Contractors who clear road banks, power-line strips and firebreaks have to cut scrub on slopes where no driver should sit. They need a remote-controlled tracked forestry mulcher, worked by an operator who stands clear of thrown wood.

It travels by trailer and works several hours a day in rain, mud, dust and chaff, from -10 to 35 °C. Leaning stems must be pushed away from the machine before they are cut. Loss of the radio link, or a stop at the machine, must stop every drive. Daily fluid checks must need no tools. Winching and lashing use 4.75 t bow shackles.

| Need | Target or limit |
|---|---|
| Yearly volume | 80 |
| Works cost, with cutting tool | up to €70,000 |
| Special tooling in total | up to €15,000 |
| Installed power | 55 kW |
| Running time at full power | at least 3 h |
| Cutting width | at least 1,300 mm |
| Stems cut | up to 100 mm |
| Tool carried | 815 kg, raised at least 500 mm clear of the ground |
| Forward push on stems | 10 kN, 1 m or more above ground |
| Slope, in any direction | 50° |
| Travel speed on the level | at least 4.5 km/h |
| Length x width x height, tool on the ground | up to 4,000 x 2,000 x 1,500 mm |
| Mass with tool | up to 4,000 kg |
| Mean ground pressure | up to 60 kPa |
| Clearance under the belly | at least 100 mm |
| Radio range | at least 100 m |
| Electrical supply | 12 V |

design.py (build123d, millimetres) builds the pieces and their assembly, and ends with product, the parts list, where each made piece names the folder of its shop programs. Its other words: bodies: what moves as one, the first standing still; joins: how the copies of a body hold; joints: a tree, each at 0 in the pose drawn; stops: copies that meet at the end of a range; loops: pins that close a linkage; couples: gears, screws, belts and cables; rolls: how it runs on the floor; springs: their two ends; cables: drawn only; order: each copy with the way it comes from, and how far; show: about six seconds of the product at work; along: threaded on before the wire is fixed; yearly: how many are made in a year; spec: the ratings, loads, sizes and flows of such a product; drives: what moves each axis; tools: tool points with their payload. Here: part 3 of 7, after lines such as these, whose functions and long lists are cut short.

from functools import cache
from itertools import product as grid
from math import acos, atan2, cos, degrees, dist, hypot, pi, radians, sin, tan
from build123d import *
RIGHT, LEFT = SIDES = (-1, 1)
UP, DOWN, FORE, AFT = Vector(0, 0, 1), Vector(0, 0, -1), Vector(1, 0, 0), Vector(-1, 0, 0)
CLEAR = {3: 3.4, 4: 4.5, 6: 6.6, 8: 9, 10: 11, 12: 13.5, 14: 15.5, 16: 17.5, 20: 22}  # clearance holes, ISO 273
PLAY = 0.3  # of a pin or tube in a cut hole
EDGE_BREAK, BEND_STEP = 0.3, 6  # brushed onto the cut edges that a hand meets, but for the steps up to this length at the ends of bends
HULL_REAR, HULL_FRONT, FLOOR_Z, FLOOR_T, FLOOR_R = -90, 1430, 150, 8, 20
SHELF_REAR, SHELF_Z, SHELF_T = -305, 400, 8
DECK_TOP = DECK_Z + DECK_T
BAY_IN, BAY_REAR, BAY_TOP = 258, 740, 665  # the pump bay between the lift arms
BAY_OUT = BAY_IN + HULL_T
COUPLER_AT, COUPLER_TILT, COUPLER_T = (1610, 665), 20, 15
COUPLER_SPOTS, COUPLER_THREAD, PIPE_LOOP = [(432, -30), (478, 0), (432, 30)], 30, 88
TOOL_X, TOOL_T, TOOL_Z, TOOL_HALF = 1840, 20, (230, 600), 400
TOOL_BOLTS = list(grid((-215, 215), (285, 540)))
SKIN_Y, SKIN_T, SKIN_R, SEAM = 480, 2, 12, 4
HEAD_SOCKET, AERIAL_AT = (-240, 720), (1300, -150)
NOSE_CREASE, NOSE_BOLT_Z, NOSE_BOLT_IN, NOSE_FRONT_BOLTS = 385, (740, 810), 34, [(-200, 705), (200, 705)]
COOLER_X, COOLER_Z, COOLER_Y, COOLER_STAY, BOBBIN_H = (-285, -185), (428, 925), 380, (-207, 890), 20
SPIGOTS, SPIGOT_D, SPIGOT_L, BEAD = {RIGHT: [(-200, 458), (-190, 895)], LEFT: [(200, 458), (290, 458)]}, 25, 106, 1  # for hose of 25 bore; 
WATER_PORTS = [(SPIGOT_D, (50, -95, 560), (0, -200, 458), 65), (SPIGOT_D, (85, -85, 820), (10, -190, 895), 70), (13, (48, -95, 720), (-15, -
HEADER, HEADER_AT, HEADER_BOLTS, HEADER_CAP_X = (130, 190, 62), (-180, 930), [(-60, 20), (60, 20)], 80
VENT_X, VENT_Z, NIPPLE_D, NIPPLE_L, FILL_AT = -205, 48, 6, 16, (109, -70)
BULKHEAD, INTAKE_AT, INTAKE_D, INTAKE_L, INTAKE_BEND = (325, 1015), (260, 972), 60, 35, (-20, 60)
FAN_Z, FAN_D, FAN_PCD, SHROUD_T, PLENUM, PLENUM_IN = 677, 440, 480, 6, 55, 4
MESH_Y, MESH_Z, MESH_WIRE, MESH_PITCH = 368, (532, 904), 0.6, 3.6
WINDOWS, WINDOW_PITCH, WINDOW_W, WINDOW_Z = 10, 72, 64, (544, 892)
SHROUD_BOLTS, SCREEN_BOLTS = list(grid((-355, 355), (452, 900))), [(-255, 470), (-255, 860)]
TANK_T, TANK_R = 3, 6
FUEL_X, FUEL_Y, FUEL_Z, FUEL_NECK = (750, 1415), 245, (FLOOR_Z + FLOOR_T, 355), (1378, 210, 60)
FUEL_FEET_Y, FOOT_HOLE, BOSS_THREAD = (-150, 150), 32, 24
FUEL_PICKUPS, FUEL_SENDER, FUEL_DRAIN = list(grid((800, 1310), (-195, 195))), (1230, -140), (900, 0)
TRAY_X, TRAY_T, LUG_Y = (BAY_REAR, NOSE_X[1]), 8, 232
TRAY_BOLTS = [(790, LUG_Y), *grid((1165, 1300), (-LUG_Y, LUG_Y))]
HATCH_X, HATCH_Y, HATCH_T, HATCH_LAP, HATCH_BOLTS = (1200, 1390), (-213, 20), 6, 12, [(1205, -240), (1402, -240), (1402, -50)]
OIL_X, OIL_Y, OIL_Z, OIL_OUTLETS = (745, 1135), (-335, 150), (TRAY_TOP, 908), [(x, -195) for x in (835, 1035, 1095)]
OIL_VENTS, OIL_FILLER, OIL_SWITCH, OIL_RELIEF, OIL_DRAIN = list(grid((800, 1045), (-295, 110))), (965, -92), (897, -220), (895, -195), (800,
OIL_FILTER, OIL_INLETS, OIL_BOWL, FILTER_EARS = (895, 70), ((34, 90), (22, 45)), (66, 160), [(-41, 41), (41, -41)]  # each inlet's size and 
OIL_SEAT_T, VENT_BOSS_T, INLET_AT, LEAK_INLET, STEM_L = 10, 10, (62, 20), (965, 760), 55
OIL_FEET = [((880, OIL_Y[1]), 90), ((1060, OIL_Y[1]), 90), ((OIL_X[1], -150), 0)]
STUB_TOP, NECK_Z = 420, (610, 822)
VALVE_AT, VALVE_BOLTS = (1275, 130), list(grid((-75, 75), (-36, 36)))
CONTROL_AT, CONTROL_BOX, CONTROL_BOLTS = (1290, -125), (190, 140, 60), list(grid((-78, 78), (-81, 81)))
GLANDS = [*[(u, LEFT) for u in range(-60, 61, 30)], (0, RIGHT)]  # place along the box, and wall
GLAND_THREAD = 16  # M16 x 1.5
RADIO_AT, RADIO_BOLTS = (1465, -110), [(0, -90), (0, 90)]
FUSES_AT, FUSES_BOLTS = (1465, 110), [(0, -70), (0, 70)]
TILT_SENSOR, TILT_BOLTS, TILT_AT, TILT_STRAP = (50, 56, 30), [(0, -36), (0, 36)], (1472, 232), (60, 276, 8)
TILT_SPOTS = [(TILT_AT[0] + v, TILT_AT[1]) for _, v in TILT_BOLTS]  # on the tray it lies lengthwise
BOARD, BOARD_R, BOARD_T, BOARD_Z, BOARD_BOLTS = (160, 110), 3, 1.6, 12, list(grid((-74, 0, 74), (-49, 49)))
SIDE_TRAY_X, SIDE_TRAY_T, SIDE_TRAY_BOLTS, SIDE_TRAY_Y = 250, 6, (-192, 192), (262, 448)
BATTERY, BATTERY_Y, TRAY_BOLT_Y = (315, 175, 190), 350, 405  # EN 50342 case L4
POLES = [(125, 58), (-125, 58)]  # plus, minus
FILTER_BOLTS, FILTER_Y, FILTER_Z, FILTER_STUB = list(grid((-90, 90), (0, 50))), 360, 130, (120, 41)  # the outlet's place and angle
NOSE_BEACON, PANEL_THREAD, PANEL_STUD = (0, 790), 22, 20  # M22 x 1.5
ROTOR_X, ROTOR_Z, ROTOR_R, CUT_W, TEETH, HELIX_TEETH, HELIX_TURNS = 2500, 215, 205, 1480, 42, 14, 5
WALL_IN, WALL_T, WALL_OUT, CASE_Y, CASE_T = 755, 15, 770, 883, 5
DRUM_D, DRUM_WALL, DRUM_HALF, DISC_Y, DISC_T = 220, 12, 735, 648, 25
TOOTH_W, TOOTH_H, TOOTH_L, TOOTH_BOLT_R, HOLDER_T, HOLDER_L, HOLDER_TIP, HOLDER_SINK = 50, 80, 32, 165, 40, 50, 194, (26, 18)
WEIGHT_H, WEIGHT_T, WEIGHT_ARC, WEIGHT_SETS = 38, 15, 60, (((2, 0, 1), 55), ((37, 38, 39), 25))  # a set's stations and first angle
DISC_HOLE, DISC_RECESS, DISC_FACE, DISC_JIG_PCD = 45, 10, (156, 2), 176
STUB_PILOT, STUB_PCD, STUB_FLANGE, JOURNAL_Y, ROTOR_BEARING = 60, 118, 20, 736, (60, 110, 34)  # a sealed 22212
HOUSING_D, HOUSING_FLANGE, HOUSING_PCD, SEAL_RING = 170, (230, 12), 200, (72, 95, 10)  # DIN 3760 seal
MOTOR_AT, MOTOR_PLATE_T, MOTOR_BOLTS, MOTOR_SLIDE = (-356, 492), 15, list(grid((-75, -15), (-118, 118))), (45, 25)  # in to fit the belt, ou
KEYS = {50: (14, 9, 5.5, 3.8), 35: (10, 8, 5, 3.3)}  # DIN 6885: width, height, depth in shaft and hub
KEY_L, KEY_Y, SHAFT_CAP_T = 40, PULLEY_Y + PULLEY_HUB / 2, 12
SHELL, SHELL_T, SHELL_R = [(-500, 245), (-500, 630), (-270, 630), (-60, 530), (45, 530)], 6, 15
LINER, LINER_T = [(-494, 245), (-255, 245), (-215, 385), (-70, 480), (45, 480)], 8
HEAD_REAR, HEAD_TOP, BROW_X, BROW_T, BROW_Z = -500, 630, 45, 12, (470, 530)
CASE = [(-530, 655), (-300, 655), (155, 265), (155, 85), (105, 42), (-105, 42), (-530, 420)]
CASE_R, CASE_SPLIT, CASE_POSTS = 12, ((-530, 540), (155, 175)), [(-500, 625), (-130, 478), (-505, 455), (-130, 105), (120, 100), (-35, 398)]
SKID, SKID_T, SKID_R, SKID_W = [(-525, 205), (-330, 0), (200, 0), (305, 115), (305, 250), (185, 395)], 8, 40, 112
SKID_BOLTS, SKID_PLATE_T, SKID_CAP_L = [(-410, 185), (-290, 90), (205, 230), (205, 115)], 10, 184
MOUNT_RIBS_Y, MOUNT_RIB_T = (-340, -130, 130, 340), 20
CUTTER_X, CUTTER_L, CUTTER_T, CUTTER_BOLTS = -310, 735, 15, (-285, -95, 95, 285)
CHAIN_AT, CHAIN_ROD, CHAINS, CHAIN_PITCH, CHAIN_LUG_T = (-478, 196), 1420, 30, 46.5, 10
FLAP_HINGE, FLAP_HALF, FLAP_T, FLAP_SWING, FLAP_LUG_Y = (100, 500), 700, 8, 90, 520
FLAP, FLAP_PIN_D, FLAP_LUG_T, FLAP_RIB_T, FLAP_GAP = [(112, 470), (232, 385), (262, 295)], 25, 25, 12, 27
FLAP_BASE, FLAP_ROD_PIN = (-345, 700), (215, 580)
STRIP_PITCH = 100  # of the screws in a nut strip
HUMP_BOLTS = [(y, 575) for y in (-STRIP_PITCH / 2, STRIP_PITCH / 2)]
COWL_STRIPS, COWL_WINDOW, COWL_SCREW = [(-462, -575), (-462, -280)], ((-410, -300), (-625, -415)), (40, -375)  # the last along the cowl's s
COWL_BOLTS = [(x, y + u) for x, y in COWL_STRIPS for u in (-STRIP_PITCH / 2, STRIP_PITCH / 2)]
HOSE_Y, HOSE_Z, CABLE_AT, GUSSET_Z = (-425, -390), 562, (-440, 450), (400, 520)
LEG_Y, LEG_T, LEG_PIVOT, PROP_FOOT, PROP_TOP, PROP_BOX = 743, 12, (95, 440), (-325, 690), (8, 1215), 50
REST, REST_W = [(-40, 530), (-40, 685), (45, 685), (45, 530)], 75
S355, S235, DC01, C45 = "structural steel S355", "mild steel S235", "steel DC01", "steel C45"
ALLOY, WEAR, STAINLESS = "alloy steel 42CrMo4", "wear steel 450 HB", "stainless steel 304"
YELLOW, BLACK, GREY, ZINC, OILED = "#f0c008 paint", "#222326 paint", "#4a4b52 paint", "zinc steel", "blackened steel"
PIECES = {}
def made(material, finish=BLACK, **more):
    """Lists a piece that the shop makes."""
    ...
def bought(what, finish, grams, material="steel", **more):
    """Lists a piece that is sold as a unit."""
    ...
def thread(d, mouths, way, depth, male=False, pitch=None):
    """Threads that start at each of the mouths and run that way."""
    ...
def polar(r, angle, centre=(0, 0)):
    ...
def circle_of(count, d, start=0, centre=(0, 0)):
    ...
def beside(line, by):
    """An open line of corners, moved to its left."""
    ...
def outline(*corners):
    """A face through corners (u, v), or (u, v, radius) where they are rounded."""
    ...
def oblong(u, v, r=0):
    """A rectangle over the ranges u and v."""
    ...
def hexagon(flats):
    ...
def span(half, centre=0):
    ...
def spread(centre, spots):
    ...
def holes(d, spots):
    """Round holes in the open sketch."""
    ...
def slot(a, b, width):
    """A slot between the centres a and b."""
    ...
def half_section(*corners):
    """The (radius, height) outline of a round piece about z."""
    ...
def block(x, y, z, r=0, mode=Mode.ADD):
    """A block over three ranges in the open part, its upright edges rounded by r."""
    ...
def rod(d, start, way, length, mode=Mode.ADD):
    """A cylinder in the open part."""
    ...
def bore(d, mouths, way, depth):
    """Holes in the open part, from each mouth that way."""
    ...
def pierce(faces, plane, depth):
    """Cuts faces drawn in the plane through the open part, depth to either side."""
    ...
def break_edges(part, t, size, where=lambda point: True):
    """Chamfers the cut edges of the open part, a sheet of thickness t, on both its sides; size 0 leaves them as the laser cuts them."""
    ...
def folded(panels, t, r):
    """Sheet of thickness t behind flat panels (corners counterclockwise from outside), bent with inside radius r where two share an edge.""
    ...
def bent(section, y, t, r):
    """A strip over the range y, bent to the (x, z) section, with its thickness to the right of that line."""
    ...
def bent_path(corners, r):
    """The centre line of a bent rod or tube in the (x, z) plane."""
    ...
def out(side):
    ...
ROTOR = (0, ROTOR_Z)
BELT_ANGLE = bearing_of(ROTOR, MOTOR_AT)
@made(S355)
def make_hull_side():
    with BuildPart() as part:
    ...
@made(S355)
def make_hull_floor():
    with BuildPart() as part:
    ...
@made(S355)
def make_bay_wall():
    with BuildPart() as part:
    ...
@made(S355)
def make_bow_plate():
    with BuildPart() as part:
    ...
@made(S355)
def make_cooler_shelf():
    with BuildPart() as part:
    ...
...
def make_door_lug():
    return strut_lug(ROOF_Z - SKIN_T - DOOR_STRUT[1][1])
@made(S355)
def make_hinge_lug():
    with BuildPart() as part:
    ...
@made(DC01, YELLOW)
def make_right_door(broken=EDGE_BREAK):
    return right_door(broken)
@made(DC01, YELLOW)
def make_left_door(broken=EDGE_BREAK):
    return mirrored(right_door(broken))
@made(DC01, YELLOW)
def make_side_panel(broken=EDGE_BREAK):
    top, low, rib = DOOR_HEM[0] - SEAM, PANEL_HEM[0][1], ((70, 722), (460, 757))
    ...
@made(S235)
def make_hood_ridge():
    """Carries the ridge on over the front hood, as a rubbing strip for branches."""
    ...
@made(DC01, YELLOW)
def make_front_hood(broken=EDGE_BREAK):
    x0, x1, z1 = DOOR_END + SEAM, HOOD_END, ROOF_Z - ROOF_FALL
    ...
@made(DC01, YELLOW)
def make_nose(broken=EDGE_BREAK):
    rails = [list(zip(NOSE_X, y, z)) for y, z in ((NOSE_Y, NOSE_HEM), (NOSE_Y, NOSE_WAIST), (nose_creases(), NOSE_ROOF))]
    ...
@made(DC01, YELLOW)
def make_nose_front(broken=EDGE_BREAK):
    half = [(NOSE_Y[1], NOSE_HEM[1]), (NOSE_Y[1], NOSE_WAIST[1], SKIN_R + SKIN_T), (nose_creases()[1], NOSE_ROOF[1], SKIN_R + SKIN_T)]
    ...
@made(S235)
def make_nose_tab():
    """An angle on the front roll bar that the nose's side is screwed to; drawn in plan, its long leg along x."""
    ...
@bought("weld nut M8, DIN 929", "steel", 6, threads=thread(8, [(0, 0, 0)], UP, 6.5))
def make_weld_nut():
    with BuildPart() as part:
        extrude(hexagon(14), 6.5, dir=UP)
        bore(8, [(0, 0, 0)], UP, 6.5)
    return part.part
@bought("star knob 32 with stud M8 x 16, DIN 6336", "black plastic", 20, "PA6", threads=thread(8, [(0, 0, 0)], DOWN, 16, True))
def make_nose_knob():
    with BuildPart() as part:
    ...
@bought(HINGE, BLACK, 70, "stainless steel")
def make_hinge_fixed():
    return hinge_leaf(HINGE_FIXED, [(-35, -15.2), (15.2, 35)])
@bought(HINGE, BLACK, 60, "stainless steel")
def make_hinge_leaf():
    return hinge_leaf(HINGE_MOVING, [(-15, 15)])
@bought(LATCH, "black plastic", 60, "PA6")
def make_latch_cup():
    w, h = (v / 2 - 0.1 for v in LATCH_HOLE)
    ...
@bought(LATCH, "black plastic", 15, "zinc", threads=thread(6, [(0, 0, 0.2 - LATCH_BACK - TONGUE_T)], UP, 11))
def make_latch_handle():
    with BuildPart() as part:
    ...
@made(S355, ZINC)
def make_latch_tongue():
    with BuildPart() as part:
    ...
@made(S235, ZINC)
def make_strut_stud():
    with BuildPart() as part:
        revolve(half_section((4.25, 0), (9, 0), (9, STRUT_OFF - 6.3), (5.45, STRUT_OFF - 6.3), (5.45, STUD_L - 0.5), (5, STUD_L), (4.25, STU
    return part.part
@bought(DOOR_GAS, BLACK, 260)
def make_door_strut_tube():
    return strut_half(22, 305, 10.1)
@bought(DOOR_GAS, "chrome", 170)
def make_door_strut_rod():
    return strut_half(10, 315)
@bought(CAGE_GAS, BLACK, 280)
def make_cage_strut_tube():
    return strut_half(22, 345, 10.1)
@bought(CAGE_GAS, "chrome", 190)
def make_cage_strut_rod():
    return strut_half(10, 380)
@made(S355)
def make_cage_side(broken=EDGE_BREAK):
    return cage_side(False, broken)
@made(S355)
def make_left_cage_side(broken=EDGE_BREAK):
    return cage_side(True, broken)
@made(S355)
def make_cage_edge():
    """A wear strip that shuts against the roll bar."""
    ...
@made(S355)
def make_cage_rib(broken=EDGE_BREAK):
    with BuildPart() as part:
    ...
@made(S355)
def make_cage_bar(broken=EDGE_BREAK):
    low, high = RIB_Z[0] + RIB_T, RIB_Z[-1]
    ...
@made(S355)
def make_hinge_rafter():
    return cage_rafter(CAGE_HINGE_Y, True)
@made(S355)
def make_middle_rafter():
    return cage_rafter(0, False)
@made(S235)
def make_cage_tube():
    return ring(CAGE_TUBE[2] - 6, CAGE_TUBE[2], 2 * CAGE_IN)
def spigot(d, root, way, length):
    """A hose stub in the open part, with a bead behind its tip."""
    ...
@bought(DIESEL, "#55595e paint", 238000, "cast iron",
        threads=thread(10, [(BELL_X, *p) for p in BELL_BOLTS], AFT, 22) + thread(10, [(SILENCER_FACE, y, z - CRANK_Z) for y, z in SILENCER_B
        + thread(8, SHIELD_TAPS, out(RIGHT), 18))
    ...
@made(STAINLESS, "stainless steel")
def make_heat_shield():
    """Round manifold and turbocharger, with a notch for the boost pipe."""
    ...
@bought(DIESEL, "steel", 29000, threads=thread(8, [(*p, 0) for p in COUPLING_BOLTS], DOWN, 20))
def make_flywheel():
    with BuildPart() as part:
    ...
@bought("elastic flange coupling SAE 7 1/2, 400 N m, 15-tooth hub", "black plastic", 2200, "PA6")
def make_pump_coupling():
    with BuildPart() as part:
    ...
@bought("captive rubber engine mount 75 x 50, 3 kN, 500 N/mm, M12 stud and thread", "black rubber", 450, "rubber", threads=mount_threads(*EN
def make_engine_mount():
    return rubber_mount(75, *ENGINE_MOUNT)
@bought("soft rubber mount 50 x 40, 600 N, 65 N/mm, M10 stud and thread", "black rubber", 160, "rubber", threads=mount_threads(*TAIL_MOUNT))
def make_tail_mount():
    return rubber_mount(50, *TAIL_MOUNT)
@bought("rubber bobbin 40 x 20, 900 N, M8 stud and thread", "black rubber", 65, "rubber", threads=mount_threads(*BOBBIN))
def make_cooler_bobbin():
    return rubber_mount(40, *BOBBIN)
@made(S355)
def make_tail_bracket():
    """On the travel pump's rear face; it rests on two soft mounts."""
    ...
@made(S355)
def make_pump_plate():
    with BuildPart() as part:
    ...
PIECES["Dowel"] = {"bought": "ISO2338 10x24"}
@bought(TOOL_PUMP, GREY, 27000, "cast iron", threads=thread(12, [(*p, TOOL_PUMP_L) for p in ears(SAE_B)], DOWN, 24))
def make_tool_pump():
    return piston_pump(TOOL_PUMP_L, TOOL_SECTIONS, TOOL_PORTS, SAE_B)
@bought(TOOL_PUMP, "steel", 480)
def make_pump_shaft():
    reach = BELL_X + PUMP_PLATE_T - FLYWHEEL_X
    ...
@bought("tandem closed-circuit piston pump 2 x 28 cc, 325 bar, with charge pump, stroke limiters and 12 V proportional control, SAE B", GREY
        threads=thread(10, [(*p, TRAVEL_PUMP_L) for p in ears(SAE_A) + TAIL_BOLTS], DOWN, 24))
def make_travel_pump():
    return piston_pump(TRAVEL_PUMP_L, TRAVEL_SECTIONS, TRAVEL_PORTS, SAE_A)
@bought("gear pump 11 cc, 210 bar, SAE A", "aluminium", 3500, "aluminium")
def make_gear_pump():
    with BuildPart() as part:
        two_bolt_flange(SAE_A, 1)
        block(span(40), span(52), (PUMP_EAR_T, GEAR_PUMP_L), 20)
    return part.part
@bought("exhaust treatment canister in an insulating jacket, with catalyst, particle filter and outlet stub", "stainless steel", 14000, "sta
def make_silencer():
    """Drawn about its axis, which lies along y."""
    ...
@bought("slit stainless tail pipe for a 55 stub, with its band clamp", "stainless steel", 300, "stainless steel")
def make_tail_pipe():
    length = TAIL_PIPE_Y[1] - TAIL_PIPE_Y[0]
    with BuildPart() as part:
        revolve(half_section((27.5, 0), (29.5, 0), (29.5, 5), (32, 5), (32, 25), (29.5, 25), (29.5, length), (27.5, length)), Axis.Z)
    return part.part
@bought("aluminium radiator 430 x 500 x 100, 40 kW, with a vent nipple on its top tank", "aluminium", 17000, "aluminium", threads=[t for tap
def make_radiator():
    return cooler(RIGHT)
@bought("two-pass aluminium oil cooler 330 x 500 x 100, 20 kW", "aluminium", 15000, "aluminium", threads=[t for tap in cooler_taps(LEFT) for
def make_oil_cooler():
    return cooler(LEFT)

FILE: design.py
@made(DC01)
def make_plenum_rim():
    """Two of them wall in the room between cores and fan plate, so that the fan draws on the whole of both; drawn about the coolers' middle."""
    u, v = COOLER_Y - PLENUM_IN, (COOLER_Z[1] - COOLER_Z[0]) / 2 - PLENUM_IN
    with BuildPart() as part:
        add(bent([(-u, SKIN_T - v), (-u, v), (u, v)], span(PLENUM / 2), SKIN_T, 4))
    return part.part


@made(S235)
def make_plenum_post():
    return ring(10, 16, PLENUM)


@made(S235)
def make_fan_plate():
    """Above the coolers it parts the cage's cold air from the engine bay, and carries header tank and air intake."""
    half = [(COOLER_Y, COOLER_Z[0], 8), (COOLER_Y, COOLER_Z[1], 20), (*BULKHEAD, 20)]
    with BuildPart() as part:
        with BuildSketch():
            add(outline(*half, *[(-y, *rest) for y, *rest in half[::-1]]))
            holes(FAN_D, [(0, FAN_Z)])
            holes(6, circle_of(4, FAN_PCD, 45, (0, FAN_Z)))
            holes(CLEAR[8], SHROUD_BOLTS + spread(HEADER_AT, HEADER_BOLTS))
            holes(SPIGOT_D + 2 * BEAD + 3, SPIGOTS[RIGHT] + SPIGOTS[LEFT])
            holes(12, spread(HEADER_AT, [(0, VENT_Z)]))
            holes(INTAKE_D - 4, [INTAKE_AT])
        extrude(amount=SHROUD_T)
    return part.part


@made(S235)
def make_intake_stub():
    return ring(INTAKE_D - 4, INTAKE_D, INTAKE_L)


INTAKE_DROP = dist(INTAKE_AT, (FILTER_Y, DECK_TOP + SIDE_TRAY_T + FILTER_Z))


@bought("wire-reinforced air hose, 60 bore, 500 long, with two band clamps", "black rubber", 420, "rubber EPDM")
def make_intake_hose():
    """From the fan plate's stub to the air filter's inlet."""
    (x, r), first, last = INTAKE_BEND, COOLER_X[1] + PLENUM + SHROUD_T + 6, SIDE_TRAY_X - 156
    line = bent_path([(first, 0), (x, 0), (x, -INTAKE_DROP), (last, -INTAKE_DROP)], r)
    with BuildPart() as part:
        sweep(Plane(line @ 0, z_dir=line % 0) * Face(Wire.make_circle(INTAKE_D / 2 + 4), [Wire.make_circle(INTAKE_D / 2)]), line)
    return part.part


HEADER_TAPS = [(0, *p) for p in HEADER_BOLTS]


@bought("coolant header tank 1.4 L with level eye, vent nipple and filling stem", "aluminium", 650, "aluminium",
        threads=thread(8, HEADER_TAPS, FORE, 14) + thread(60, [(HEADER_CAP_X, 0, HEADER[2] + 17)], DOWN, 15, True, 2))
def make_header_tank():
    """Half full it stands 35 above the radiator's top, and has room for the 0.5 L by which the coolant grows."""
    length, width, high = HEADER
    with BuildPart() as part:
        block((0, length), span(width / 2), (0, high), 12)
        rod(60, (HEADER_CAP_X, 0, high), UP, 17)
        rod(22, (length, 0, high / 2), FORE, 4)
        spigot(NIPPLE_D, (0, 0, VENT_Z), AFT, SHROUD_T + NIPPLE_L + 4)
        spigot(WATER_PORTS[2][0], (*FILL_AT, 0), DOWN, 30)
        bore(8, HEADER_TAPS, FORE, 14)
    return part.part


FAN = "reversing fan 430 with hydraulic gear motor 8 cc, ring and finger guard with 8 gaps, ISO 13857"


@bought(FAN, BLACK, 7500)
def make_fan_motor():
    r = FAN_D / 2
    with BuildPart() as part:
        revolve(half_section((r, 0), (r + 28, 0), (r + 28, 4), (r + 3, 4), (r + 3, 84), (r, 84)), Axis.Z)
        for angle in range(0, 180, 30):
            extrude(Plane.XY.offset(76) * slot(polar(r - 3, angle), polar(3 - r, angle), 10), 8, dir=UP)
        revolve([Plane.XZ * oblong((u, u + 3), (80, 83)) for u in range(52, int(r), 11)], Axis.Z)
        rod(90, (0, 0, 40), UP, 80)
        bore(20.1, [(0, 0, 40)], UP, 60)
        bore(CLEAR[6], [(*p, 0) for p in circle_of(4, FAN_PCD, 45)], UP, 4)
    return part.part


@bought(FAN, "black plastic", 1800, "PA6")
def make_fan_impeller():
    with BuildPart() as part:
        rod(130, (0, 0, 12), UP, 50)
        bore(100, [(0, 0, 34)], UP, 28)
        rod(20, (0, 0, 30), UP, 69.8)
        for k in range(8):
            extrude(Pos(0, 0, 37) * Rot(0, 0, 45 * k) * Rot(32, 0, 0) * outline((55, -25), (208, -42, 14), (208, 42, 14), (55, 25)), 2, both=True)
    return part.part

@made(DC01)
def make_radiator_screen(broken=EDGE_BREAK):
    """Its windows have 0.22 m2, of which the mesh leaves 0.15 open: the fan's 1.5 m3/s pass at 10 m/s and lose about 60 Pa."""
    x0, x1, y, z0, z1 = SHELF_REAR, SCREEN_BOLTS[0][0] + 25, COOLER_Y + SKIN_T, SHELF_Z + SHELF_T + 4, 912
    back = [(x0, y, z0), (x0, -y, z0), (x0, -y, z1), (x0, y, z1)]
    windows = [oblong(span(WINDOW_W / 2, (k - (WINDOWS - 1) / 2) * WINDOW_PITCH), WINDOW_Z, 6) for k in range(WINDOWS)]
    with BuildPart() as part:
        add(folded([back, [(x0, -y, z0), (x1, -y, z0), (x1, -y, z1), (x0, -y, z1)], [(x1, y, z0), (x0, y, z0), (x0, y, z1), (x1, y, z1)],
                    [(x0, y, z1), (x0, -y, z1), (x0 + 42, 20 - y, z1 + 42), (x0 + 42, y - 20, z1 + 42)]], SKIN_T, 4))
        pierce(windows, Plane.YZ.offset(x0), 3)
        pierce([slot((u + du, 22), (u + du, 42), 12) for u, du in grid((-270, 0, 270), (-28, 0, 28))], Plane((x0, 0, z1), out(LEFT), (1, 0, -1)), 3)
        bore(CLEAR[8], [(u, -y, z) for u, z in SCREEN_BOLTS], out(LEFT), 2 * y)
        break_edges(part, SKIN_T, broken)
    return part.part


@bought("woven steel mesh 736 x 372, aperture 3, wire 0.6, 69% open, with a hemmed edge", BLACK, 450)
def make_chaff_mesh():
    """Behind the screen's windows. Its upright wires are left off"""
    with BuildPart() as part:
        with BuildSketch():
            add(oblong(span(MESH_Y), MESH_Z))
            with Locations((0, sum(MESH_Z) / 2)), GridLocations(0, MESH_PITCH, 1, int((MESH_Z[1] - MESH_Z[0] - 20) / MESH_PITCH)):
                Rectangle(2 * MESH_Y - 20, MESH_PITCH - MESH_WIRE, mode=Mode.SUBTRACT)
        extrude(amount=MESH_WIRE)
    return part.part


@made(S235)
def make_filter_tray():
    with BuildPart() as part:
        with BuildSketch():
            add(oblong(span(SIDE_TRAY_BOLTS[1] + 17), SIDE_TRAY_Y, 10))
            holes(CLEAR[10], [(u, TRAY_BOLT_Y) for u in SIDE_TRAY_BOLTS])
            holes(CLEAR[8], [(u, FILTER_Y - v) for u, v in FILTER_BOLTS])
        extrude(amount=SIDE_TRAY_T)
    return part.part


@made(S235)
def make_battery_tray():
    """A lip on each long side keeps the battery."""
    x, wall, lip = SIDE_TRAY_BOLTS[1] + 17, BATTERY[1] / 2 + 0.5 + SIDE_TRAY_T, 45
    with BuildPart() as part:
        add(Pos(0, BATTERY_Y, 0) * Rot(0, 0, 90) * bent([(wall, lip), (wall, 0), (-wall, 0), (-wall, lip)], span(x), SIDE_TRAY_T, 8))
        bore(CLEAR[10], [(u, TRAY_BOLT_Y, 0) for u in SIDE_TRAY_BOLTS], UP, SIDE_TRAY_T)
    return part.part


@bought("starter battery 12 V 85 Ah, case L4", "black plastic", 21000, "PP")
def make_battery():
    length, width, high = BATTERY
    with BuildPart() as part:
        block(span(length / 2), span(width / 2), (0, high), 6)
        chamfer(part.edges().group_by(Axis.Z)[0], 5)
        chamfer(part.edges().group_by(Axis.Z)[-1], 3)
        for spot in POLES:
            rod(18, (*spot, high), UP, 18)
    return part.part


def pole_clamp():
    """The body that clamps on a battery's pole, in the open part."""
    block(span(24), span(22), (2, 30), 5)
    bore(18, [(0, 0, 0)], UP, 18)


@bought("battery pole clamp with fuses of 250 A, 125 A and 60 A under a cover", "red plastic", 260, "PA6")
def make_pole_fuse():
    with BuildPart() as part:
        pole_clamp()
    return part.part


@bought("battery pole clamp with main switch, 12 V 250 A", "black plastic", 240, "PA6")
def make_pole_switch():
    with BuildPart() as part:
        pole_clamp()
        rod(20, (0, 0, 30), UP, 10)
        block(span(22), span(5), (40, 56), 3)
    return part.part


@made(S235, ZINC)
def make_battery_strap():
    x, z, end = (BATTERY[0] + PLAY) / 2 + 3, BATTERY[2] + 3, SIDE_TRAY_BOLTS[1] + 15
    with BuildPart() as part:
        add(bent([(-end, 3), (-x, 3), (-x, z), (x, z), (x, 3), (end, 3)], span(15), 3, 3))
        bore(CLEAR[10], [(u, 0, 0) for u in SIDE_TRAY_BOLTS], UP, 3)
    return part.part


@bought("cyclone air filter 7 inch with steel band bracket", "black plastic", 2600, threads=thread(8, [(*p, 0) for p in FILTER_BOLTS], UP, 12))
def make_air_filter():
    with BuildPart() as part:
        rod(160, (-150, 0, FILTER_Z), FORE, 305)
        rod(170, (-150, 0, FILTER_Z), FORE, 50)
        rod(60, (150, 0, FILTER_Z), FORE, 35)
        rod(60, (FILTER_STUB[0], 0, FILTER_Z), (0, *polar(1, FILTER_STUB[1])), 110)
        block(span(105), (-35, 65), (0, 12), 8)
        block(span(45), span(30), (0, FILTER_Z - 60))
        bore(8, [(*p, 0) for p in FILTER_BOLTS], UP, 12)
    return part.part


def tub(x, y, z):
    return bent([(x[1], z[1]), (x[1], z[0]), (x[0], z[0]), (x[0], z[1])], (y[0] + TANK_T, y[1] - TANK_T), TANK_T, TANK_R)


def tank_side(x, z):
    return outline((x[0], z[0], TANK_R + TANK_T), (x[1], z[0], TANK_R + TANK_T), (x[1], z[1]), (x[0], z[1]))


def tank_baffle(y, z):
    with BuildPart() as part:
        with BuildSketch():
            add(oblong((y[0] + TANK_T, y[1] - TANK_T), (z[0] + TANK_T, z[1] - 25), 25))
            holes(50, [(y[0] + (y[1] - y[0]) * k / 4, z[0] + 45) for k in (1, 2, 3)])
        extrude(amount=TANK_T)
    return part.part


@made(S235)
def make_fuel_tub():
    with BuildPart() as part:
        add(tub(FUEL_X, span(FUEL_Y), FUEL_Z))
        bore(36 + PLAY, [(*FUEL_DRAIN, FUEL_Z[0])], UP, TANK_T)
    return part.part


@made(S235)
def make_fuel_side():
    with BuildPart() as part:
        extrude(tank_side(FUEL_X, FUEL_Z), TANK_T, dir=UP)
    return part.part


@made(S235)
def make_fuel_baffle():
    return tank_baffle(span(FUEL_Y), FUEL_Z)


@made(S235)
def make_fuel_lid():
    with BuildPart() as part:
        with BuildSketch():
            add(oblong(FUEL_X, span(FUEL_Y)))
            holes(FUEL_NECK[2] - 6, [FUEL_NECK[:2]])
            holes(36 + PLAY, [*FUEL_PICKUPS, FUEL_SENDER])
        extrude(amount=TANK_T)
    return part.part


@made(S235)
def make_fuel_stub():
    return ring(FUEL_NECK[2] - 6, FUEL_NECK[2], STUB_TOP - FUEL_Z[1] - TANK_T)


@made(S235)
def make_fuel_neck():
    return ring(FUEL_NECK[2] - 6, FUEL_NECK[2], NECK_Z[1] - NECK_Z[0])


@bought("weld-on filler collar M60 x 2", "steel", 150, threads=thread(60, [(0, 0, 35)], DOWN, 15, True, 2))
def make_filler_collar():
    return ring(52, FUEL_NECK[2], 35)


def filler_cap(dipstick=0):
    with BuildPart() as part:
        revolve(half_section((30, 0), (37, 0), (37, 26, 5), (0, 26), (0, 15), (30, 15)), Axis.Z)
        if dipstick:
            rod(6, (0, 0, 15), DOWN, dipstick)
    return part.part


CAP_THREAD = thread(60, [(0, 0, 0)], UP, 15, pitch=2)


@bought("vented fuel cap M60 x 2 with NBR gasket and roll-over valve", "black plastic", 70, "PA6", threads=CAP_THREAD)
def make_fuel_cap():
    return filler_cap()


@bought("sealed oil filler cap M60 x 2 with NBR gasket and dipstick", "black plastic", 85, "PA6", threads=CAP_THREAD)
def make_oil_cap():
    return filler_cap(110)


@bought("coolant cap M60 x 2 with EPDM gasket, 1.1 bar relief and vacuum valve", "blue plastic", 75, "PA6", threads=CAP_THREAD)
def make_pressure_cap():
    return filler_cap()


@made(S235)
def make_oil_tub():
    with BuildPart() as part:
        add(tub(OIL_X, OIL_Y, OIL_Z))
        bore(36 + PLAY, [(*p, OIL_Z[0]) for p in (*OIL_OUTLETS, OIL_RELIEF, OIL_DRAIN)], UP, TANK_T)
    return part.part


@made(S235)
def make_oil_side():
    with BuildPart() as part:
        extrude(tank_side(OIL_X, OIL_Z), TANK_T, dir=UP)
    return part.part


@made(S235)
def make_oil_return_side():
    with BuildPart() as part:
        with BuildSketch():
            add(tank_side(OIL_X, OIL_Z))
            holes(36 + PLAY, [LEAK_INLET])
        extrude(amount=TANK_T)
    return part.part


@made(S235)
def make_oil_baffle():
    return tank_baffle(OIL_Y, OIL_Z)


@made(S235)
def make_oil_lid():
    with BuildPart() as part:
        with BuildSketch():
            add(oblong(OIL_X, OIL_Y))
            holes(36 + PLAY, [OIL_SWITCH])
            holes(BOSS_THREAD + 4, OIL_VENTS)
            holes(OIL_BOWL[0] + 4, [OIL_FILTER])
            holes(FUEL_NECK[2] - 8, [OIL_FILLER])
        extrude(amount=TANK_T)
    return part.part


@made(S235)
def make_vent_boss():
    """Stands on the lid, so that its breather draws from the very top of the tank."""
    with BuildPart() as part:
        with BuildSketch():
            Circle(25)
            holes(BOSS_THREAD, [(0, 0)])
        extrude(amount=VENT_BOSS_T)
    return part.part


@made(S235)
def make_filter_seat():
    with BuildPart() as part:
        with BuildSketch():
            Circle(70)
            holes(OIL_BOWL[0] + 2, [(0, 0)])
            holes(8, FILTER_EARS)
        extrude(amount=OIL_SEAT_T)
    return part.part


@made(S235)
def make_tank_boss():
    with BuildPart() as part:
        revolve(half_section((BOSS_THREAD / 2, -TANK_T), (18, -TANK_T), (18, 0), (25, 0), (25, 17), (24, 18), (BOSS_THREAD / 2, 18)), Axis.Z)
    return part.part


@made(S235)
def make_tank_foot():
    with BuildPart() as part:
        add(bent([(50, 0), (0, 0), (0, 45)], span(25), 4, 5))
        bore(CLEAR[8], [(FOOT_HOLE, 0, 0)], UP, 4)
    return part.part


def screw_in(flats, body, stem=(), passage=0, stud=(BOSS_THREAD, 14)):
    """A fitting with a stud below z = 0, a hexagon with a captive NBR seal in its face, and a round body of (diameter, length) steps above."""
    with BuildPart() as part:
        rod(stud[0], (0, 0, 0), DOWN, stud[1])
        extrude(hexagon(flats), 12, dir=UP)
        z = 12
        for d, length in body:
            rod(d, (0, 0, z), UP, length)
            z += length
        if stem:
            rod(stem[0], (0, 0, 0), DOWN, stem[1])
        if passage:
            bore(passage, [(0, 0, -stud[1])], UP, z + stud[1])
    return part.part


STUD = thread(BOSS_THREAD, [(0, 0, 0)], DOWN, 14, True, 2)


@bought("tank-top return filter 10 um, 100 L/min, with two inlets, flange seal, bypass valve and blockage indicator; its element lifts out above the oil", "aluminium", 1500, "aluminium")
def make_oil_filter():
    reach, z = INLET_AT
    with BuildPart() as part:
        extrude(slot(*FILTER_EARS, 24), 8, dir=UP)
        rod(88, (0, 0, 0), UP, 34)
        rod(76, (0, 0, 34), UP, 4)  # screw lid
        extrude(Plane.XY.offset(38) * hexagon(24), 8, dir=UP)
        rod(OIL_BOWL[0], (0, 0, 0), DOWN, OIL_BOWL[1])
        for d, turn in OIL_INLETS:
            rod(d, (0, 0, z), polar(1, turn), reach)
        bore(CLEAR[8], [(*p, 0) for p in FILTER_EARS], UP, 8)
    return part.part


@bought("tank breather with a float valve in its head that shuts under oil", "black plastic", 50, "PA6", threads=STUD)
def make_oil_breather():
    return screw_in(32, [(30, 8)])


@bought("oil temperature and level switch", "black plastic", 180, "PA6", threads=STUD)
def make_oil_switch():
    return screw_in(32, [(26, 16)], (12, 130))


@bought("check valve 1.5 bar, M24 x 2, with a hose stem for 19 bore", ZINC, 190, threads=STUD)
def make_case_relief():
    return screw_in(32, [(20, 25)])


@bought("oil drain valve M24 x 2, opened from below, with a hose stem for 19 bore", ZINC, 170, threads=STUD)
def make_drain_valve():
    return screw_in(32, [(20, 25)])


@bought("socket plug M24 x 2 with NBR seal", ZINC, 55, threads=STUD)
def make_drain_plug():
    with BuildPart() as part:
        rod(BOSS_THREAD, (0, 0, 0), DOWN, 14)
        rod(32, (0, 0, 0), UP, 4)
        extrude(Plane.XY.offset(4) * hexagon(12), 8, dir=DOWN, mode=Mode.SUBTRACT)
    return part.part


@bought("tube fuel level sender 12 V with return connection", "aluminium", 220, "aluminium", threads=STUD)
def make_fuel_sender():
    return screw_in(32, [(26, 16)], (20, 190))


@bought("fuel pick-up with a through head, a dip tube and a foot valve that shuts in air", ZINC, 160, threads=STUD)
def make_fuel_pickup():
    return screw_in(32, [(30, 20)], (18, 208))


@bought("hose stem M24 x 2 for 19 bore", ZINC, 120, threads=STUD)
def make_suction_stem():
    return screw_in(32, [(20, 25)], passage=16)


@bought("hose stem M24 x 2 for 12 bore", ZINC, 110, threads=STUD)
def make_leak_stem():
    return screw_in(32, [(13, 25)], passage=10)


COUPLING, COUPLING_BODY = "screw-to-connect hydraulic coupling, 420 bar, long bulkhead end M30 x 2 with 24 degree cone, ISO 8434-1", [(34, 30), (44, 55), (38, 35), (32, 45)]
COUPLING_END = COUPLER_THREAD, COUPLER_T + 22  # it stands out behind the plate for the line's nut
COUPLING_STUD = thread(COUPLER_THREAD, [(0, 0, 0)], DOWN, COUPLING_END[1], True)


@bought(COUPLING + ", 19 bore", ZINC, 800, threads=COUPLING_STUD)
def make_hose_coupling():
    return screw_in(36, COUPLING_BODY, passage=19, stud=COUPLING_END)


@bought(COUPLING + ", 12 bore", ZINC, 850, threads=COUPLING_STUD)
def make_drain_coupling():
    return screw_in(36, COUPLING_BODY, passage=12, stud=COUPLING_END)


@bought(COUPLING + ", reduced to 6 bore", ZINC, 900, threads=COUPLING_STUD)
def make_reduced_coupling():
    return screw_in(36, COUPLING_BODY, passage=6, stud=COUPLING_END)


@made(S235)
def make_tray():
    with BuildPart() as part:
        add(bent([(TRAY_X[1], 745), (TRAY_X[1], BAY_TOP), (TRAY_X[0], BAY_TOP)], span(BAY_OUT), TRAY_T, 12))
        pierce([slot((1215, 18), (1375, 18), 80), oblong(HATCH_X, HATCH_Y, 15), slot(OIL_OUTLETS[0], OIL_RELIEF, 64), slot(*OIL_OUTLETS[1:], 64)], Plane.XY.offset(BAY_TOP), 10)
        for d, spots in ((CLEAR[10], TRAY_BOLTS), (FUEL_NECK[2] + PLAY, [FUEL_NECK[:2]]), (8, [polar(FOOT_HOLE, turn, spot) for spot, turn in OIL_FEET] + spread(VALVE_AT, VALVE_BOLTS) + HATCH_BOLTS),
                         (6, spread(RADIO_AT, RADIO_BOLTS) + spread(FUSES_AT, FUSES_BOLTS) + TILT_SPOTS)):
            bore(d, [(*p, BAY_TOP) for p in spots], UP, TRAY_T)
        bore(8, [(TRAY_X[1], *p) for p in NOSE_FRONT_BOLTS], AFT, TRAY_T)
        bore(GLAND_THREAD, [(TRAY_X[1], *HEAD_SOCKET)], AFT, TRAY_T)
    return part.part


@made(S235)
def make_bay_hatch(broken=EDGE_BREAK):
    """Carries the control box and is laid aside with it, for a hand to the front stems and to the ports and solenoids of travel and gear pump."""
    with BuildPart() as part:
        with BuildSketch():
            add(oblong((HATCH_X[0] - HATCH_LAP, HATCH_X[1] + 2 * HATCH_LAP), (-255, -28), 8))
            holes(CLEAR[8], HATCH_BOLTS)
            holes(26, TRAY_BOLTS[3:4])
            holes(6, spread(CONTROL_AT, CONTROL_BOLTS))
        extrude(amount=HATCH_T)
        break_edges(part, HATCH_T, broken)
    return part.part


@bought("12 V solenoid valve block for lift (210 bar, with load-holding and float valves), flap (port reliefs 150 bar), fan and proportional pilot pressure, with a hand pump that frees the brakes", "aluminium", 11000, "aluminium")
def make_valve_block():
    with BuildPart() as part:
        block(span(87), span(50), (0, 10), 12)
        block(span(62), span(50), (0, 75), 3)
        for u, v in grid((-40, 0, 40), (-25, 25)):
            rod(34, (u, v, 75), UP, 48)
        rod(34, (62, 0, 52), FORE, 48)  # float
        bore(CLEAR[8], [(*p, 0) for p in VALVE_BOLTS], UP, 10)
    return part.part


def sealed_unit(size, bolts, plugs):
    """A box with two feet, and keyed sockets on top."""
    with BuildPart() as part:
        block(span(size[0] / 2), span(size[1] / 2), (0, size[2]), 8)
        block(span(14), span(bolts[1][1] + 10), (0, 4), 5)
        for y in plugs:
            block(span(16), span(12, y), (0, size[2] + 14), 3)
        bore(CLEAR[6], [(*p, 0) for p in bolts], UP, 4)
    return part.part


@bought("radio receiver 915 MHz, 12 V 0.5 A, CAN, two-channel stop output and aerial socket", "yellow plastic", 900, "PA6")
def make_radio_receiver():
    return sealed_unit((90, 155, 60), RADIO_BOLTS, (-40, 0, 40))


AERIAL = "low dome aerial 915 MHz with M16 stud, gasket and nut"


@bought(AERIAL, "black plastic", 70, "PA6", threads=thread(16, [(0, 0, 0)], DOWN, 14, True, 1.5))
def make_aerial():
    with BuildPart() as part:
        revolve(half_section((0, -14), (8, -14), (8, 0), (27, 0), (27, 16, 9), (0, 16)), Axis.Z)
    return part.part


@bought(AERIAL, "brass", 12, "brass", threads=thread(16, [(0, 0, 0)], UP, 8, pitch=1.5))
def make_aerial_nut():
    with BuildPart() as part:
        extrude(hexagon(22), 8, dir=UP)
        bore(16, [(0, 0, 0)], UP, 8)
    return part.part


@bought("sealed fuse and relay box 12 V 100 A with earth bar", "black plastic", 600, "PA6")
def make_fuse_box():
    return sealed_unit((90, 115, 70), FUSES_BOLTS, (-42, -14, 14, 42))


@bought("two-channel tilt sensor, three axes with gyro, 12 V 0.1 A, CAN, IP67", "black plastic", 200, "PA6")
def make_tilt_sensor():
    return sealed_unit(TILT_SENSOR, TILT_BOLTS, (0,))


@made(S355, ZINC)
def make_sensor_strap():
    """Carries the head's tilt sensor across the left wall's opening, in the threads that the right wall needs for the motor"""
    width, length, t = TILT_STRAP
    with BuildPart() as part:
        with BuildSketch():
            RectangleRounded(width, length, 10)
            holes(CLEAR[12], [(0, v) for _, v in MOTOR_BOLTS[2:]])
            holes(6, TILT_BOLTS)
        extrude(amount=t)
    return part.part


LID_BOLTS = list(grid(span(CONTROL_BOX[0] / 2 - 7), span(CONTROL_BOX[1] / 2 - 7)))
GLAND_Z = 40


@bought("die-cast enclosure 190 x 140 x 60, IP67", "grey paint", 620, "aluminium",
        threads=thread(3, [(*p, BOARD_Z) for p in BOARD_BOLTS], DOWN, 9) + thread(4, [(*p, CONTROL_BOX[2]) for p in LID_BOLTS], DOWN, 12)
        + [t for u, side in GLANDS for t in thread(16, [(u, side * CONTROL_BOX[1] / 2, GLAND_Z)], -out(side), 4, pitch=1.5)])
def make_control_box():
    length, width, high = CONTROL_BOX
    with BuildPart() as part:
        block(span(length / 2), span(width / 2), (0, high), 7)
        block(span(length / 2 - 4), span(width / 2 - 4), (3, high), 4, Mode.SUBTRACT)
        for spot in LID_BOLTS:
            rod(12, (*spot, 0), UP, high)
        for spot in BOARD_BOLTS:
            rod(7, (*spot, 0), UP, BOARD_Z)
        for u, v in CONTROL_BOLTS:
            block(span(12, u), sorted((v * 0.85, v * 1.12)), (0, 4), 3)
        bore(CLEAR[6], [(*p, 0) for p in CONTROL_BOLTS], UP, 4)
        bore(3, [(*p, BOARD_Z) for p in BOARD_BOLTS], DOWN, 9)
        bore(4, [(*p, high) for p in LID_BOLTS], DOWN, 12)
        for u, side in GLANDS:
            bore(16, [(u, side * width / 2, GLAND_Z)], -out(side), 4)
    return part.part


@bought("lid with gasket for the die-cast enclosure 190 x 140", "grey paint", 280, "aluminium")
def make_control_lid():
    with BuildPart() as part:
        block(span(CONTROL_BOX[0] / 2), span(CONTROL_BOX[1] / 2), (0, 4), 7)
        bore(CLEAR[4], [(*p, 0) for p in LID_BOLTS], UP, 4)
    return part.part


@cache
def make_gland():
    with BuildPart() as part:
        rod(16, (0, 0, 0), DOWN, 8)
        extrude(outline(*circle_of(6, 21.9)), 3.5, dir=UP)
        revolve(half_section((0, 3.5), (7.6, 3.5), (7.6, 5.5), (10.6, 5.5), (10.6, 19), (7.6, 25), (0, 25)), Axis.Z)
        bore(10, [(0, 0, -8)], UP, 33)
    return part.part


@bought("sealed eight-pole bulkhead socket M16 x 1.5 with its plug", "black plastic", 40, "PA6", threads=thread(GLAND_THREAD, [(0, 0, 0)], DOWN, 14, True, 1.5))
def make_head_socket():
    return screw_in(22, [(20, 35)], stud=(GLAND_THREAD, 14))

PIECES["Gland"] = {"bought": "GLAND M16"}


@made("FR4", "green")
def make_controller_board():
    with BuildPart() as part:
        with BuildSketch():
            RectangleRounded(*BOARD, BOARD_R)
            holes(3.2, BOARD_BOLTS)
        extrude(amount=BOARD_T)
    return part.part


STOP = "emergency stop button 22 mm, turn to release, with 2 normally closed contacts, 12 V 6 A"


@bought(STOP, "red plastic", 45, "PA6", threads=thread(22, [(0, 0, 0)], DOWN, 16, True, 1))
def make_stop_button():
    with BuildPart() as part:
        revolve(half_section((0, -16), (11, -16), (11, 0), (15, 0), (15, 14), (20, 14), (20, 26, 7), (0, 28)), Axis.Z)
    return part.part


@bought(STOP, "black plastic", 35, "PA6", threads=thread(22, [(0, 0, 0)], UP, 16, pitch=1))
def make_stop_contacts():
    with BuildPart() as part:
        block(span(16), span(20), (0, 42), 4)
        bore(22, [(0, 0, 0)], UP, 16)
    return part.part


def panel_unit(*front):
    """A sealed unit with these (radius, height) corners before its panel, and a thread and a socket behind it."""
    r = PANEL_THREAD / 2
    with BuildPart() as part:
        revolve(half_section((0, -PANEL_STUD - 12), (8, -PANEL_STUD - 12), (8, -PANEL_STUD), (r, -PANEL_STUD), (r, 0), *front), Axis.Z)
    return part.part


PANEL_UNIT = thread(PANEL_THREAD, [(0, 0, 0)], DOWN, PANEL_STUD, True, 1.5)


@bought("key switch 22 mm, off and on, 12 V 6 A, IP67, its key drawn", "chrome", 70, "zinc", threads=PANEL_UNIT)
def make_key_switch():
    with BuildPart() as part:
        add(panel_unit((15, 0), (15, 8), (11, 12), (0, 12)))
        block(span(4), span(1), (4, 12), mode=Mode.SUBTRACT)
    return part.part


@bought("green LED dome lamp 22 mm, 12 V 0.05 A, IP67", "green plastic", 20, "PC", threads=PANEL_UNIT)
def make_link_lamp():
    return panel_unit((15, 0), (15, 22, 12), (0, 22))


@bought("amber LED warning beacon, low dome 80, 12 V 0.25 A, IP67", "#ff9a10 plastic", 160, "PC", threads=PANEL_UNIT)
def make_beacon():
    return panel_unit((40, 0), (40, 8), (36, 8), (36, 38, 22), (0, 38))


@bought("panel nut M22 x 1.5", "brass", 18, "brass", threads=thread(PANEL_THREAD, [(0, 0, 0)], UP, 8, pitch=1.5))
def make_panel_nut():
    with BuildPart() as part:
        extrude(hexagon(27), 8, dir=UP)
        bore(PANEL_THREAD, [(0, 0, 0)], UP, 8)
    return part.part


@bought("electronic warning horn 12 V 1 A, 112 dB, IP67", "black plastic", 220, "PA6", threads=thread(8, [(0, 0, 0)], UP, 12))
def make_warning_horn():
    with BuildPart() as part:
        revolve(half_section((4, 0), (20, 0), (20, 12), (40, 16), (40, 34), (34, 34), (12, 26), (0, 26), (0, 12), (4, 12)), Axis.Z)
    return part.part


# ---------------------------------------------------------------- head


def on_belt(along, across=0):
    """(x, z) from the motor's axis: along the belt away from the rotor, and across it."""
    return polar(across, BELT_ANGLE + 90, polar(along, BELT_ANGLE, MOTOR_AT))


@made(S355, YELLOW)
def make_head_wall():
    with BuildPart() as part:
        with BuildSketch():
            add(outline((-505, 240, 15), (-540, 400, 60), (-585, 620, 35), (-535, 675, 30), (-420, 685, 30), (-355, 728, 35), (-290, 722, 35), (-255, 690, 30), (-145, 690, 30),
                        (178, 410, 30), (270, 255, 30), (270, 125, 30), (190, 45, 30), (-315, 45, 30)))
            holes(HOUSING_D + PLAY, [ROTOR])
            holes(12, circle_of(6, HOUSING_PCD, 0, ROTOR) + [on_belt(*p) for p in MOTOR_BOLTS])
            add(slot(on_belt(-35 - MOTOR_SLIDE[0]), on_belt(35 + MOTOR_SLIDE[1]), 135), mode=Mode.SUBTRACT)
            holes(14, SKID_BOLTS)
            holes(CLEAR[16], [PROP_FOOT])
            holes(CLEAR[20], [LEG_PIVOT])
            holes(24, [(-553, 612)])  # lifting eye
        extrude(amount=WALL_T)
    return part.part


@made(S355, YELLOW)
def make_head_shell():
    with BuildPart() as part:
        add(bent(SHELL, span(WALL_IN), SHELL_T, SHELL_R))
        pierce([oblong(*COWL_WINDOW, 25)], Plane.XY.offset(HEAD_TOP), 10)  # to the motor's ports
        bore(GLAND_THREAD, [(*CABLE_AT, HEAD_TOP)], DOWN, SHELL_T)
        pierce([slot(*[(y, HOSE_Z) for y in HOSE_Y], 70)], Plane.YZ.offset(HEAD_REAR), 10)
        bore(CLEAR[8], [(HEAD_REAR, *p) for p in HUMP_BOLTS], FORE, SHELL_T)
        bore(CLEAR[8], [(*p, HEAD_TOP) for p in COWL_BOLTS], DOWN, SHELL_T)
    return part.part


@made(S235, YELLOW)
def make_nut_strip():
    """Under the shell, it gives a cover's screws their length of thread"""
    with BuildPart() as part:
        with BuildSketch():
            RectangleRounded(STRIP_PITCH + 40, 30, 5)
            holes(8, [(u, 0) for u in span(STRIP_PITCH / 2)])
        extrude(amount=10)
    return part.part


def cutter_bolts():
    return [(CUTTER_X, side * (CUTTER_L / 2 + 2) + v) for side in SIDES for v in CUTTER_BOLTS]


@made(S355, YELLOW)
def make_head_liner():
    with BuildPart() as part:
        add(bent(LINER[::-1], span(WALL_IN), LINER_T, FLOOR_R))
        bore(CLEAR[12], [(*p, LINER[0][1]) for p in cutter_bolts()], UP, LINER_T)
    return part.part


@made(S355, YELLOW)
def make_cutter_bar():
    with BuildPart() as part:
        with BuildSketch():
            add(oblong(span(20, CUTTER_X), span(720)))
            holes(12, cutter_bolts())
        extrude(amount=CUTTER_T)
    return part.part


def serrated(back, root, tip, length, count):
    step = length / count
    edge = [p for k in range(count) for p in ((root, k * step - length / 2 + 5), (tip, (k + 0.5) * step - length / 2 - 5), (tip, (k + 0.5) * step - length / 2 + 5), (root, (k + 1) * step - length / 2 - 5))]
    return outline((back, -length / 2), (root, -length / 2), *edge, (root, length / 2), (back, length / 2))


@made(WEAR)
def make_counter_cutter():
    with BuildPart() as part:
        with BuildSketch():
            add(serrated(-35, 62, -ROTOR_R - 8 - CUTTER_X, CUTTER_L, 15))
            holes(CLEAR[12], [(0, v) for v in CUTTER_BOLTS])
        extrude(amount=CUTTER_T)
    return part.part


@made(S355, YELLOW)
def make_breaker_bar():
    with BuildPart() as part:
        extrude(serrated(0, 24, 45, CUT_W - 40, 24), CUTTER_T, dir=UP)
    return part.part


@made(S355, YELLOW)
def make_brow():
    with BuildPart() as part:
        with BuildSketch():
            add(oblong(span(WALL_IN), BROW_Z))
        extrude(amount=BROW_T)
    return part.part


@made(S355, YELLOW)
def make_wrap_ring():
    with BuildPart() as part:
        with BuildSketch():
            Circle(DRUM_D / 2 + 15)
            holes(HOUSING_D + 2, [(0, 0)])
        extrude(amount=WALL_T)
    return part.part


HEAD_PLATE_X = TOOL_X + TOOL_T - ROTOR_X


@made(S355, YELLOW)
def make_head_plate():
    with BuildPart() as part:
        with BuildSketch():
            add(oblong(span(TOOL_HALF), TOOL_Z, 15))
            holes(20, TOOL_BOLTS)
            add(oblong(span(90), (330, 500), 40), mode=Mode.SUBTRACT)
        extrude(amount=TOOL_T)
    return part.part


@made(S355, YELLOW)
def make_hook_rib():
    front, back, top = HEAD_PLATE_X + TOOL_T, HEAD_PLATE_X - TOOL_T - 1, TOOL_Z[1]
    with BuildPart() as part:
        extrude(outline((front, SHELL[0][1]), SHELL[0], (HEAD_REAR, HEAD_TOP - SHELL_R - SHELL_T), (front + 20, top + 40, 30), (back - 32, top + 40, 25), (back - 32, top - 35, 8), (back - 8, top - 35),
                        (back, top - 20), (back, top), (front, top)), MOUNT_RIB_T, dir=UP)
    return part.part


@made(S355, YELLOW)
def make_mount_gusset():
    rib, front = MOUNT_RIBS_Y[-1] + MOUNT_RIB_T / 2, HEAD_PLATE_X + TOOL_T
    with BuildPart() as part:
        extrude(outline((HEAD_REAR, rib), (HEAD_REAR, 520), (HEAD_REAR - 12, 520), (front + 10, TOOL_HALF), (front, TOOL_HALF), (front, rib)), 10, dir=UP)
    return part.part


def lug(d, half, reach, r, t):
    """A lug about its hole, its foot reach below it."""
    with BuildPart() as part:
        with BuildSketch():
            add(outline((-half, -reach), (half, -reach), (r, r, r * 0.98), (-r, r, r * 0.98)))
            holes(d, [(0, 0)])
        extrude(amount=t)
    return part.part


@made(S355, YELLOW)
def make_chain_hanger():
    """One in each gap between the chains: it carries the rod and keeps them apart on a side slope"""
    return lug(12.5, 16, LINER[0][1] - CHAIN_AT[1], 16, CHAIN_LUG_T)


@made(S355, YELLOW)
def make_chain_lug():
    with BuildPart() as part:
        add(make_chain_hanger())
        bore(4, [(-16, 0, CHAIN_LUG_T / 2)], FORE, 32)
    return part.part


@made(S355, YELLOW)
def make_prop_lug():
    return lug(CLEAR[16], 45, PROP_FOOT[1] - HEAD_TOP, 32, LEG_T)


@made(S355, YELLOW)
def make_ram_lug():
    """Its foot reaches from one bend of the shell to the other."""
    foot = HEAD_TOP - FLAP_BASE[1]
    with BuildPart() as part:
        with BuildSketch():
            add(outline((-130, foot), (68, foot), (68, foot + 12), (28, foot + 26, 12), (27, 27, 26), (-20, 27, 26), (-130, foot + 12)))
            holes(FLAP_PIN_D, [(0, 0)])
        extrude(amount=FLAP_RIB_T)
    return part.part


@made(S355, YELLOW)
def make_flap_lug():
    return lug(FLAP_PIN_D, 27, FLAP_HINGE[0] - BROW_X - BROW_T, 26, FLAP_LUG_T)


@made(S355, YELLOW)
def make_frame_rest():
    with BuildPart() as part:
        add(bent(REST, span(REST_W / 2), SHELL_T, SHELL_R))
    return part.part


def case_rim(line):
    with BuildPart() as part:
        add(bent(line, span((CASE_Y - WALL_OUT) / 2), CASE_T, CASE_R))
    return part.part


@made(S355, YELLOW)
def make_upper_case_rim():
    return case_rim([CASE_SPLIT[0], *CASE[:3], CASE_SPLIT[1]])


@made(S355, YELLOW)
def make_lower_case_rim():
    return case_rim([CASE_SPLIT[1], *CASE[3:], CASE_SPLIT[0]])


@made(S355, YELLOW)
def make_case_post():
    high = CASE_Y - WALL_OUT
    with BuildPart() as part:
        revolve(half_section((0, 0), (10, 0), (11, 1), (11, high), (5, high), (5, high - 20), (0, high - 20)), Axis.Z)
    return part.part


@made(S355, YELLOW)
def make_case_cover(broken=EDGE_BREAK):
    with BuildPart() as part:
        with BuildSketch():
            add(outline(*[(*p, CASE_R + CASE_T) for p in CASE]))
            holes(CLEAR[10], CASE_POSTS)
        extrude(amount=CASE_T)
        break_edges(part, CASE_T, broken)
    return part.part


@made(S355, YELLOW)
def make_jack_block():
    with BuildPart() as part:
        block(span(12.5), span(20), (0, 25))
        bore(12, [(-12.5, 0, 12)], FORE, 25)
    return part.part

@made(WEAR)
def make_skid_runner(broken=EDGE_BREAK):
    with BuildPart() as part:
        add(bent(SKID[::-1], span(SKID_W / 2), SKID_T, SKID_R))
        break_edges(part, SKID_T, broken, lambda point: point.X > SKID_HEEL[0] + SKID_T)  # the heel's end is welded to its cap
    return part.part


@made(S355)
def make_skid_plate():
    line = beside(SKID, SKID_T)
    with BuildPart() as part:
        with BuildSketch():
            add(outline(line[0], *[(*p, SKID_R) for p in line[1:-1]], line[-1], (163, 372, 8), (163, 81, 15), (108, 35, 15), (-108, 35, 15), (-325, 228, 15), (-500, 228, 10)))
            holes(CLEAR[14], SKID_BOLTS)
        extrude(amount=SKID_PLATE_T)
    return part.part


@made(S355)
def make_skid_gusset():
    with BuildPart() as part:
        extrude(outline((0, 0), (SKID_W - SKID_PLATE_T - 6, 0), (SKID_W - SKID_PLATE_T - 6, 8), (8, 95), (0, 95)), 8, dir=UP)
    return part.part


SKID_HEEL = beside(SKID, SKID_T)[0]


@made(S355)
def make_skid_cap():
    """Closes the runner's heel from above."""
    with BuildPart() as part:
        with BuildSketch():
            add(oblong((SKID_HEEL[0], SKID_HEEL[0] + SKID_CAP_L), (WALL_OUT + SKID_PLATE_T, WALL_OUT + SKID_W)))
        extrude(amount=SKID_T)
    return part.part


@made(S355)
def make_drum():
    return ring(DRUM_D - 2 * DRUM_WALL, DRUM_D, 2 * DRUM_HALF)


@made(S355)
def make_drum_disc():
    """Both are faced, bored and tapped in line once the drum is welded, by a jobbing shop with a boring mill of that length; the small holes hold them in the jig."""
    with BuildPart() as part:
        with BuildSketch():
            Circle(DRUM_D / 2 - DRUM_WALL - 0.2)
            holes(DISC_HOLE, [(0, 0)])
            holes(16, circle_of(6, STUB_PCD))
            holes(CLEAR[6], circle_of(3, DISC_JIG_PCD, 30))
        extrude(amount=DISC_T)
        bore(DISC_FACE[0], [(0, 0, DISC_T)], DOWN, DISC_FACE[1])
        bore(STUB_PILOT, [(0, 0, DISC_T - DISC_FACE[1])], DOWN, DISC_RECESS)
    return part.part


@made(S355)
def make_balance_weight():
    """0.6 kg and 75 kg mm, drawn about the rotor's axis."""
    with BuildPart() as part:
        with BuildSketch():
            Circle(DRUM_D / 2 + WEIGHT_H)
            holes(DRUM_D, [(0, 0)])
            add(outline((0, 0), *[polar(DRUM_D, turn) for turn in span(WEIGHT_ARC / 2)]), mode=Mode.INTERSECT)
        extrude(amount=WEIGHT_T)
    return part.part


TOOTH_DRAFT = 8


HOLDER_LEDGE = [(ROTOR_R - TOOTH_H - 0.3 + min(v, TOOTH_L - 2) * tan(radians(TOOTH_DRAFT)), -v) for v in (10, TOOTH_L - 2, TOOTH_L)]  # it keeps the tooth from turning; its foot is square for the mill


@made(S355)
def make_tooth_holder():
    """Drawn about the rotor's axis; the tooth's face lies on +x and cuts toward +y. The screw's head lies in a counterbore, 9 inside the cutting circle."""
    seat, back = -TOOTH_L, -TOOTH_L - HOLDER_L
    mouth = [(TOOTH_BOLT_R, back, HOLDER_T / 2)]
    with BuildPart() as part:
        with BuildSketch():
            add(outline((90, -10), *HOLDER_LEDGE, (HOLDER_TIP, seat, 4), (183, back, 3), (144, back, 3), (100, -106, 60), (40, -110), (30, -90)))
            holes(DRUM_D, [(0, 0)])
        extrude(amount=HOLDER_T)
        bore(CLEAR[16], mouth, out(LEFT), HOLDER_L)
        bore(HOLDER_SINK[0], mouth, out(LEFT), HOLDER_SINK[1])
    return part.part


@made(ALLOY, "steel")
def make_tooth():
    """A reversible knife of hardened steel: a hollow face with a cutting edge at each end, on z = 0."""
    with BuildPart() as part:
        add(tooth_body())
        add(tooth_hollow(), mode=Mode.SUBTRACT)
        bore(16, [(0, 0, 0)], DOWN, TOOTH_L)
    return part.part


def tooth_hollow(r=100):
    return Solid.make_cylinder(r, 4 * TOOTH_W, Plane((0, -2 * TOOTH_W, (r ** 2 - (TOOTH_H / 2 - 2) ** 2) ** 0.5), z_dir=out(LEFT)))


def tooth_body(stock=0):
    less = 2 * TOOTH_L * tan(radians(TOOTH_DRAFT))
    with BuildPart() as part:
        with BuildSketch(Plane.XY.offset(stock)):
            RectangleRounded(TOOTH_H, TOOTH_W, 8)
        with BuildSketch(Plane.XY.offset(-TOOTH_L)):
            RectangleRounded(TOOTH_H - less, TOOTH_W - less, 8 - less / 2)
        loft()
    return part.part


STUB_Y = DISC_Y + DISC_T - DISC_FACE[1]


def key_slot(d):
    return slot((0, -(KEY_L - KEYS[d][0]) / 2), (0, (KEY_L - KEYS[d][0]) / 2), KEYS[d][0])


def keyseat(d, z):
    """Cuts the seat for a key, on +x, in the open part."""
    extrude(Plane.YZ.offset(d / 2 - KEYS[d][2]) * Pos(0, z) * key_slot(d), 10, dir=FORE, mode=Mode.SUBTRACT)
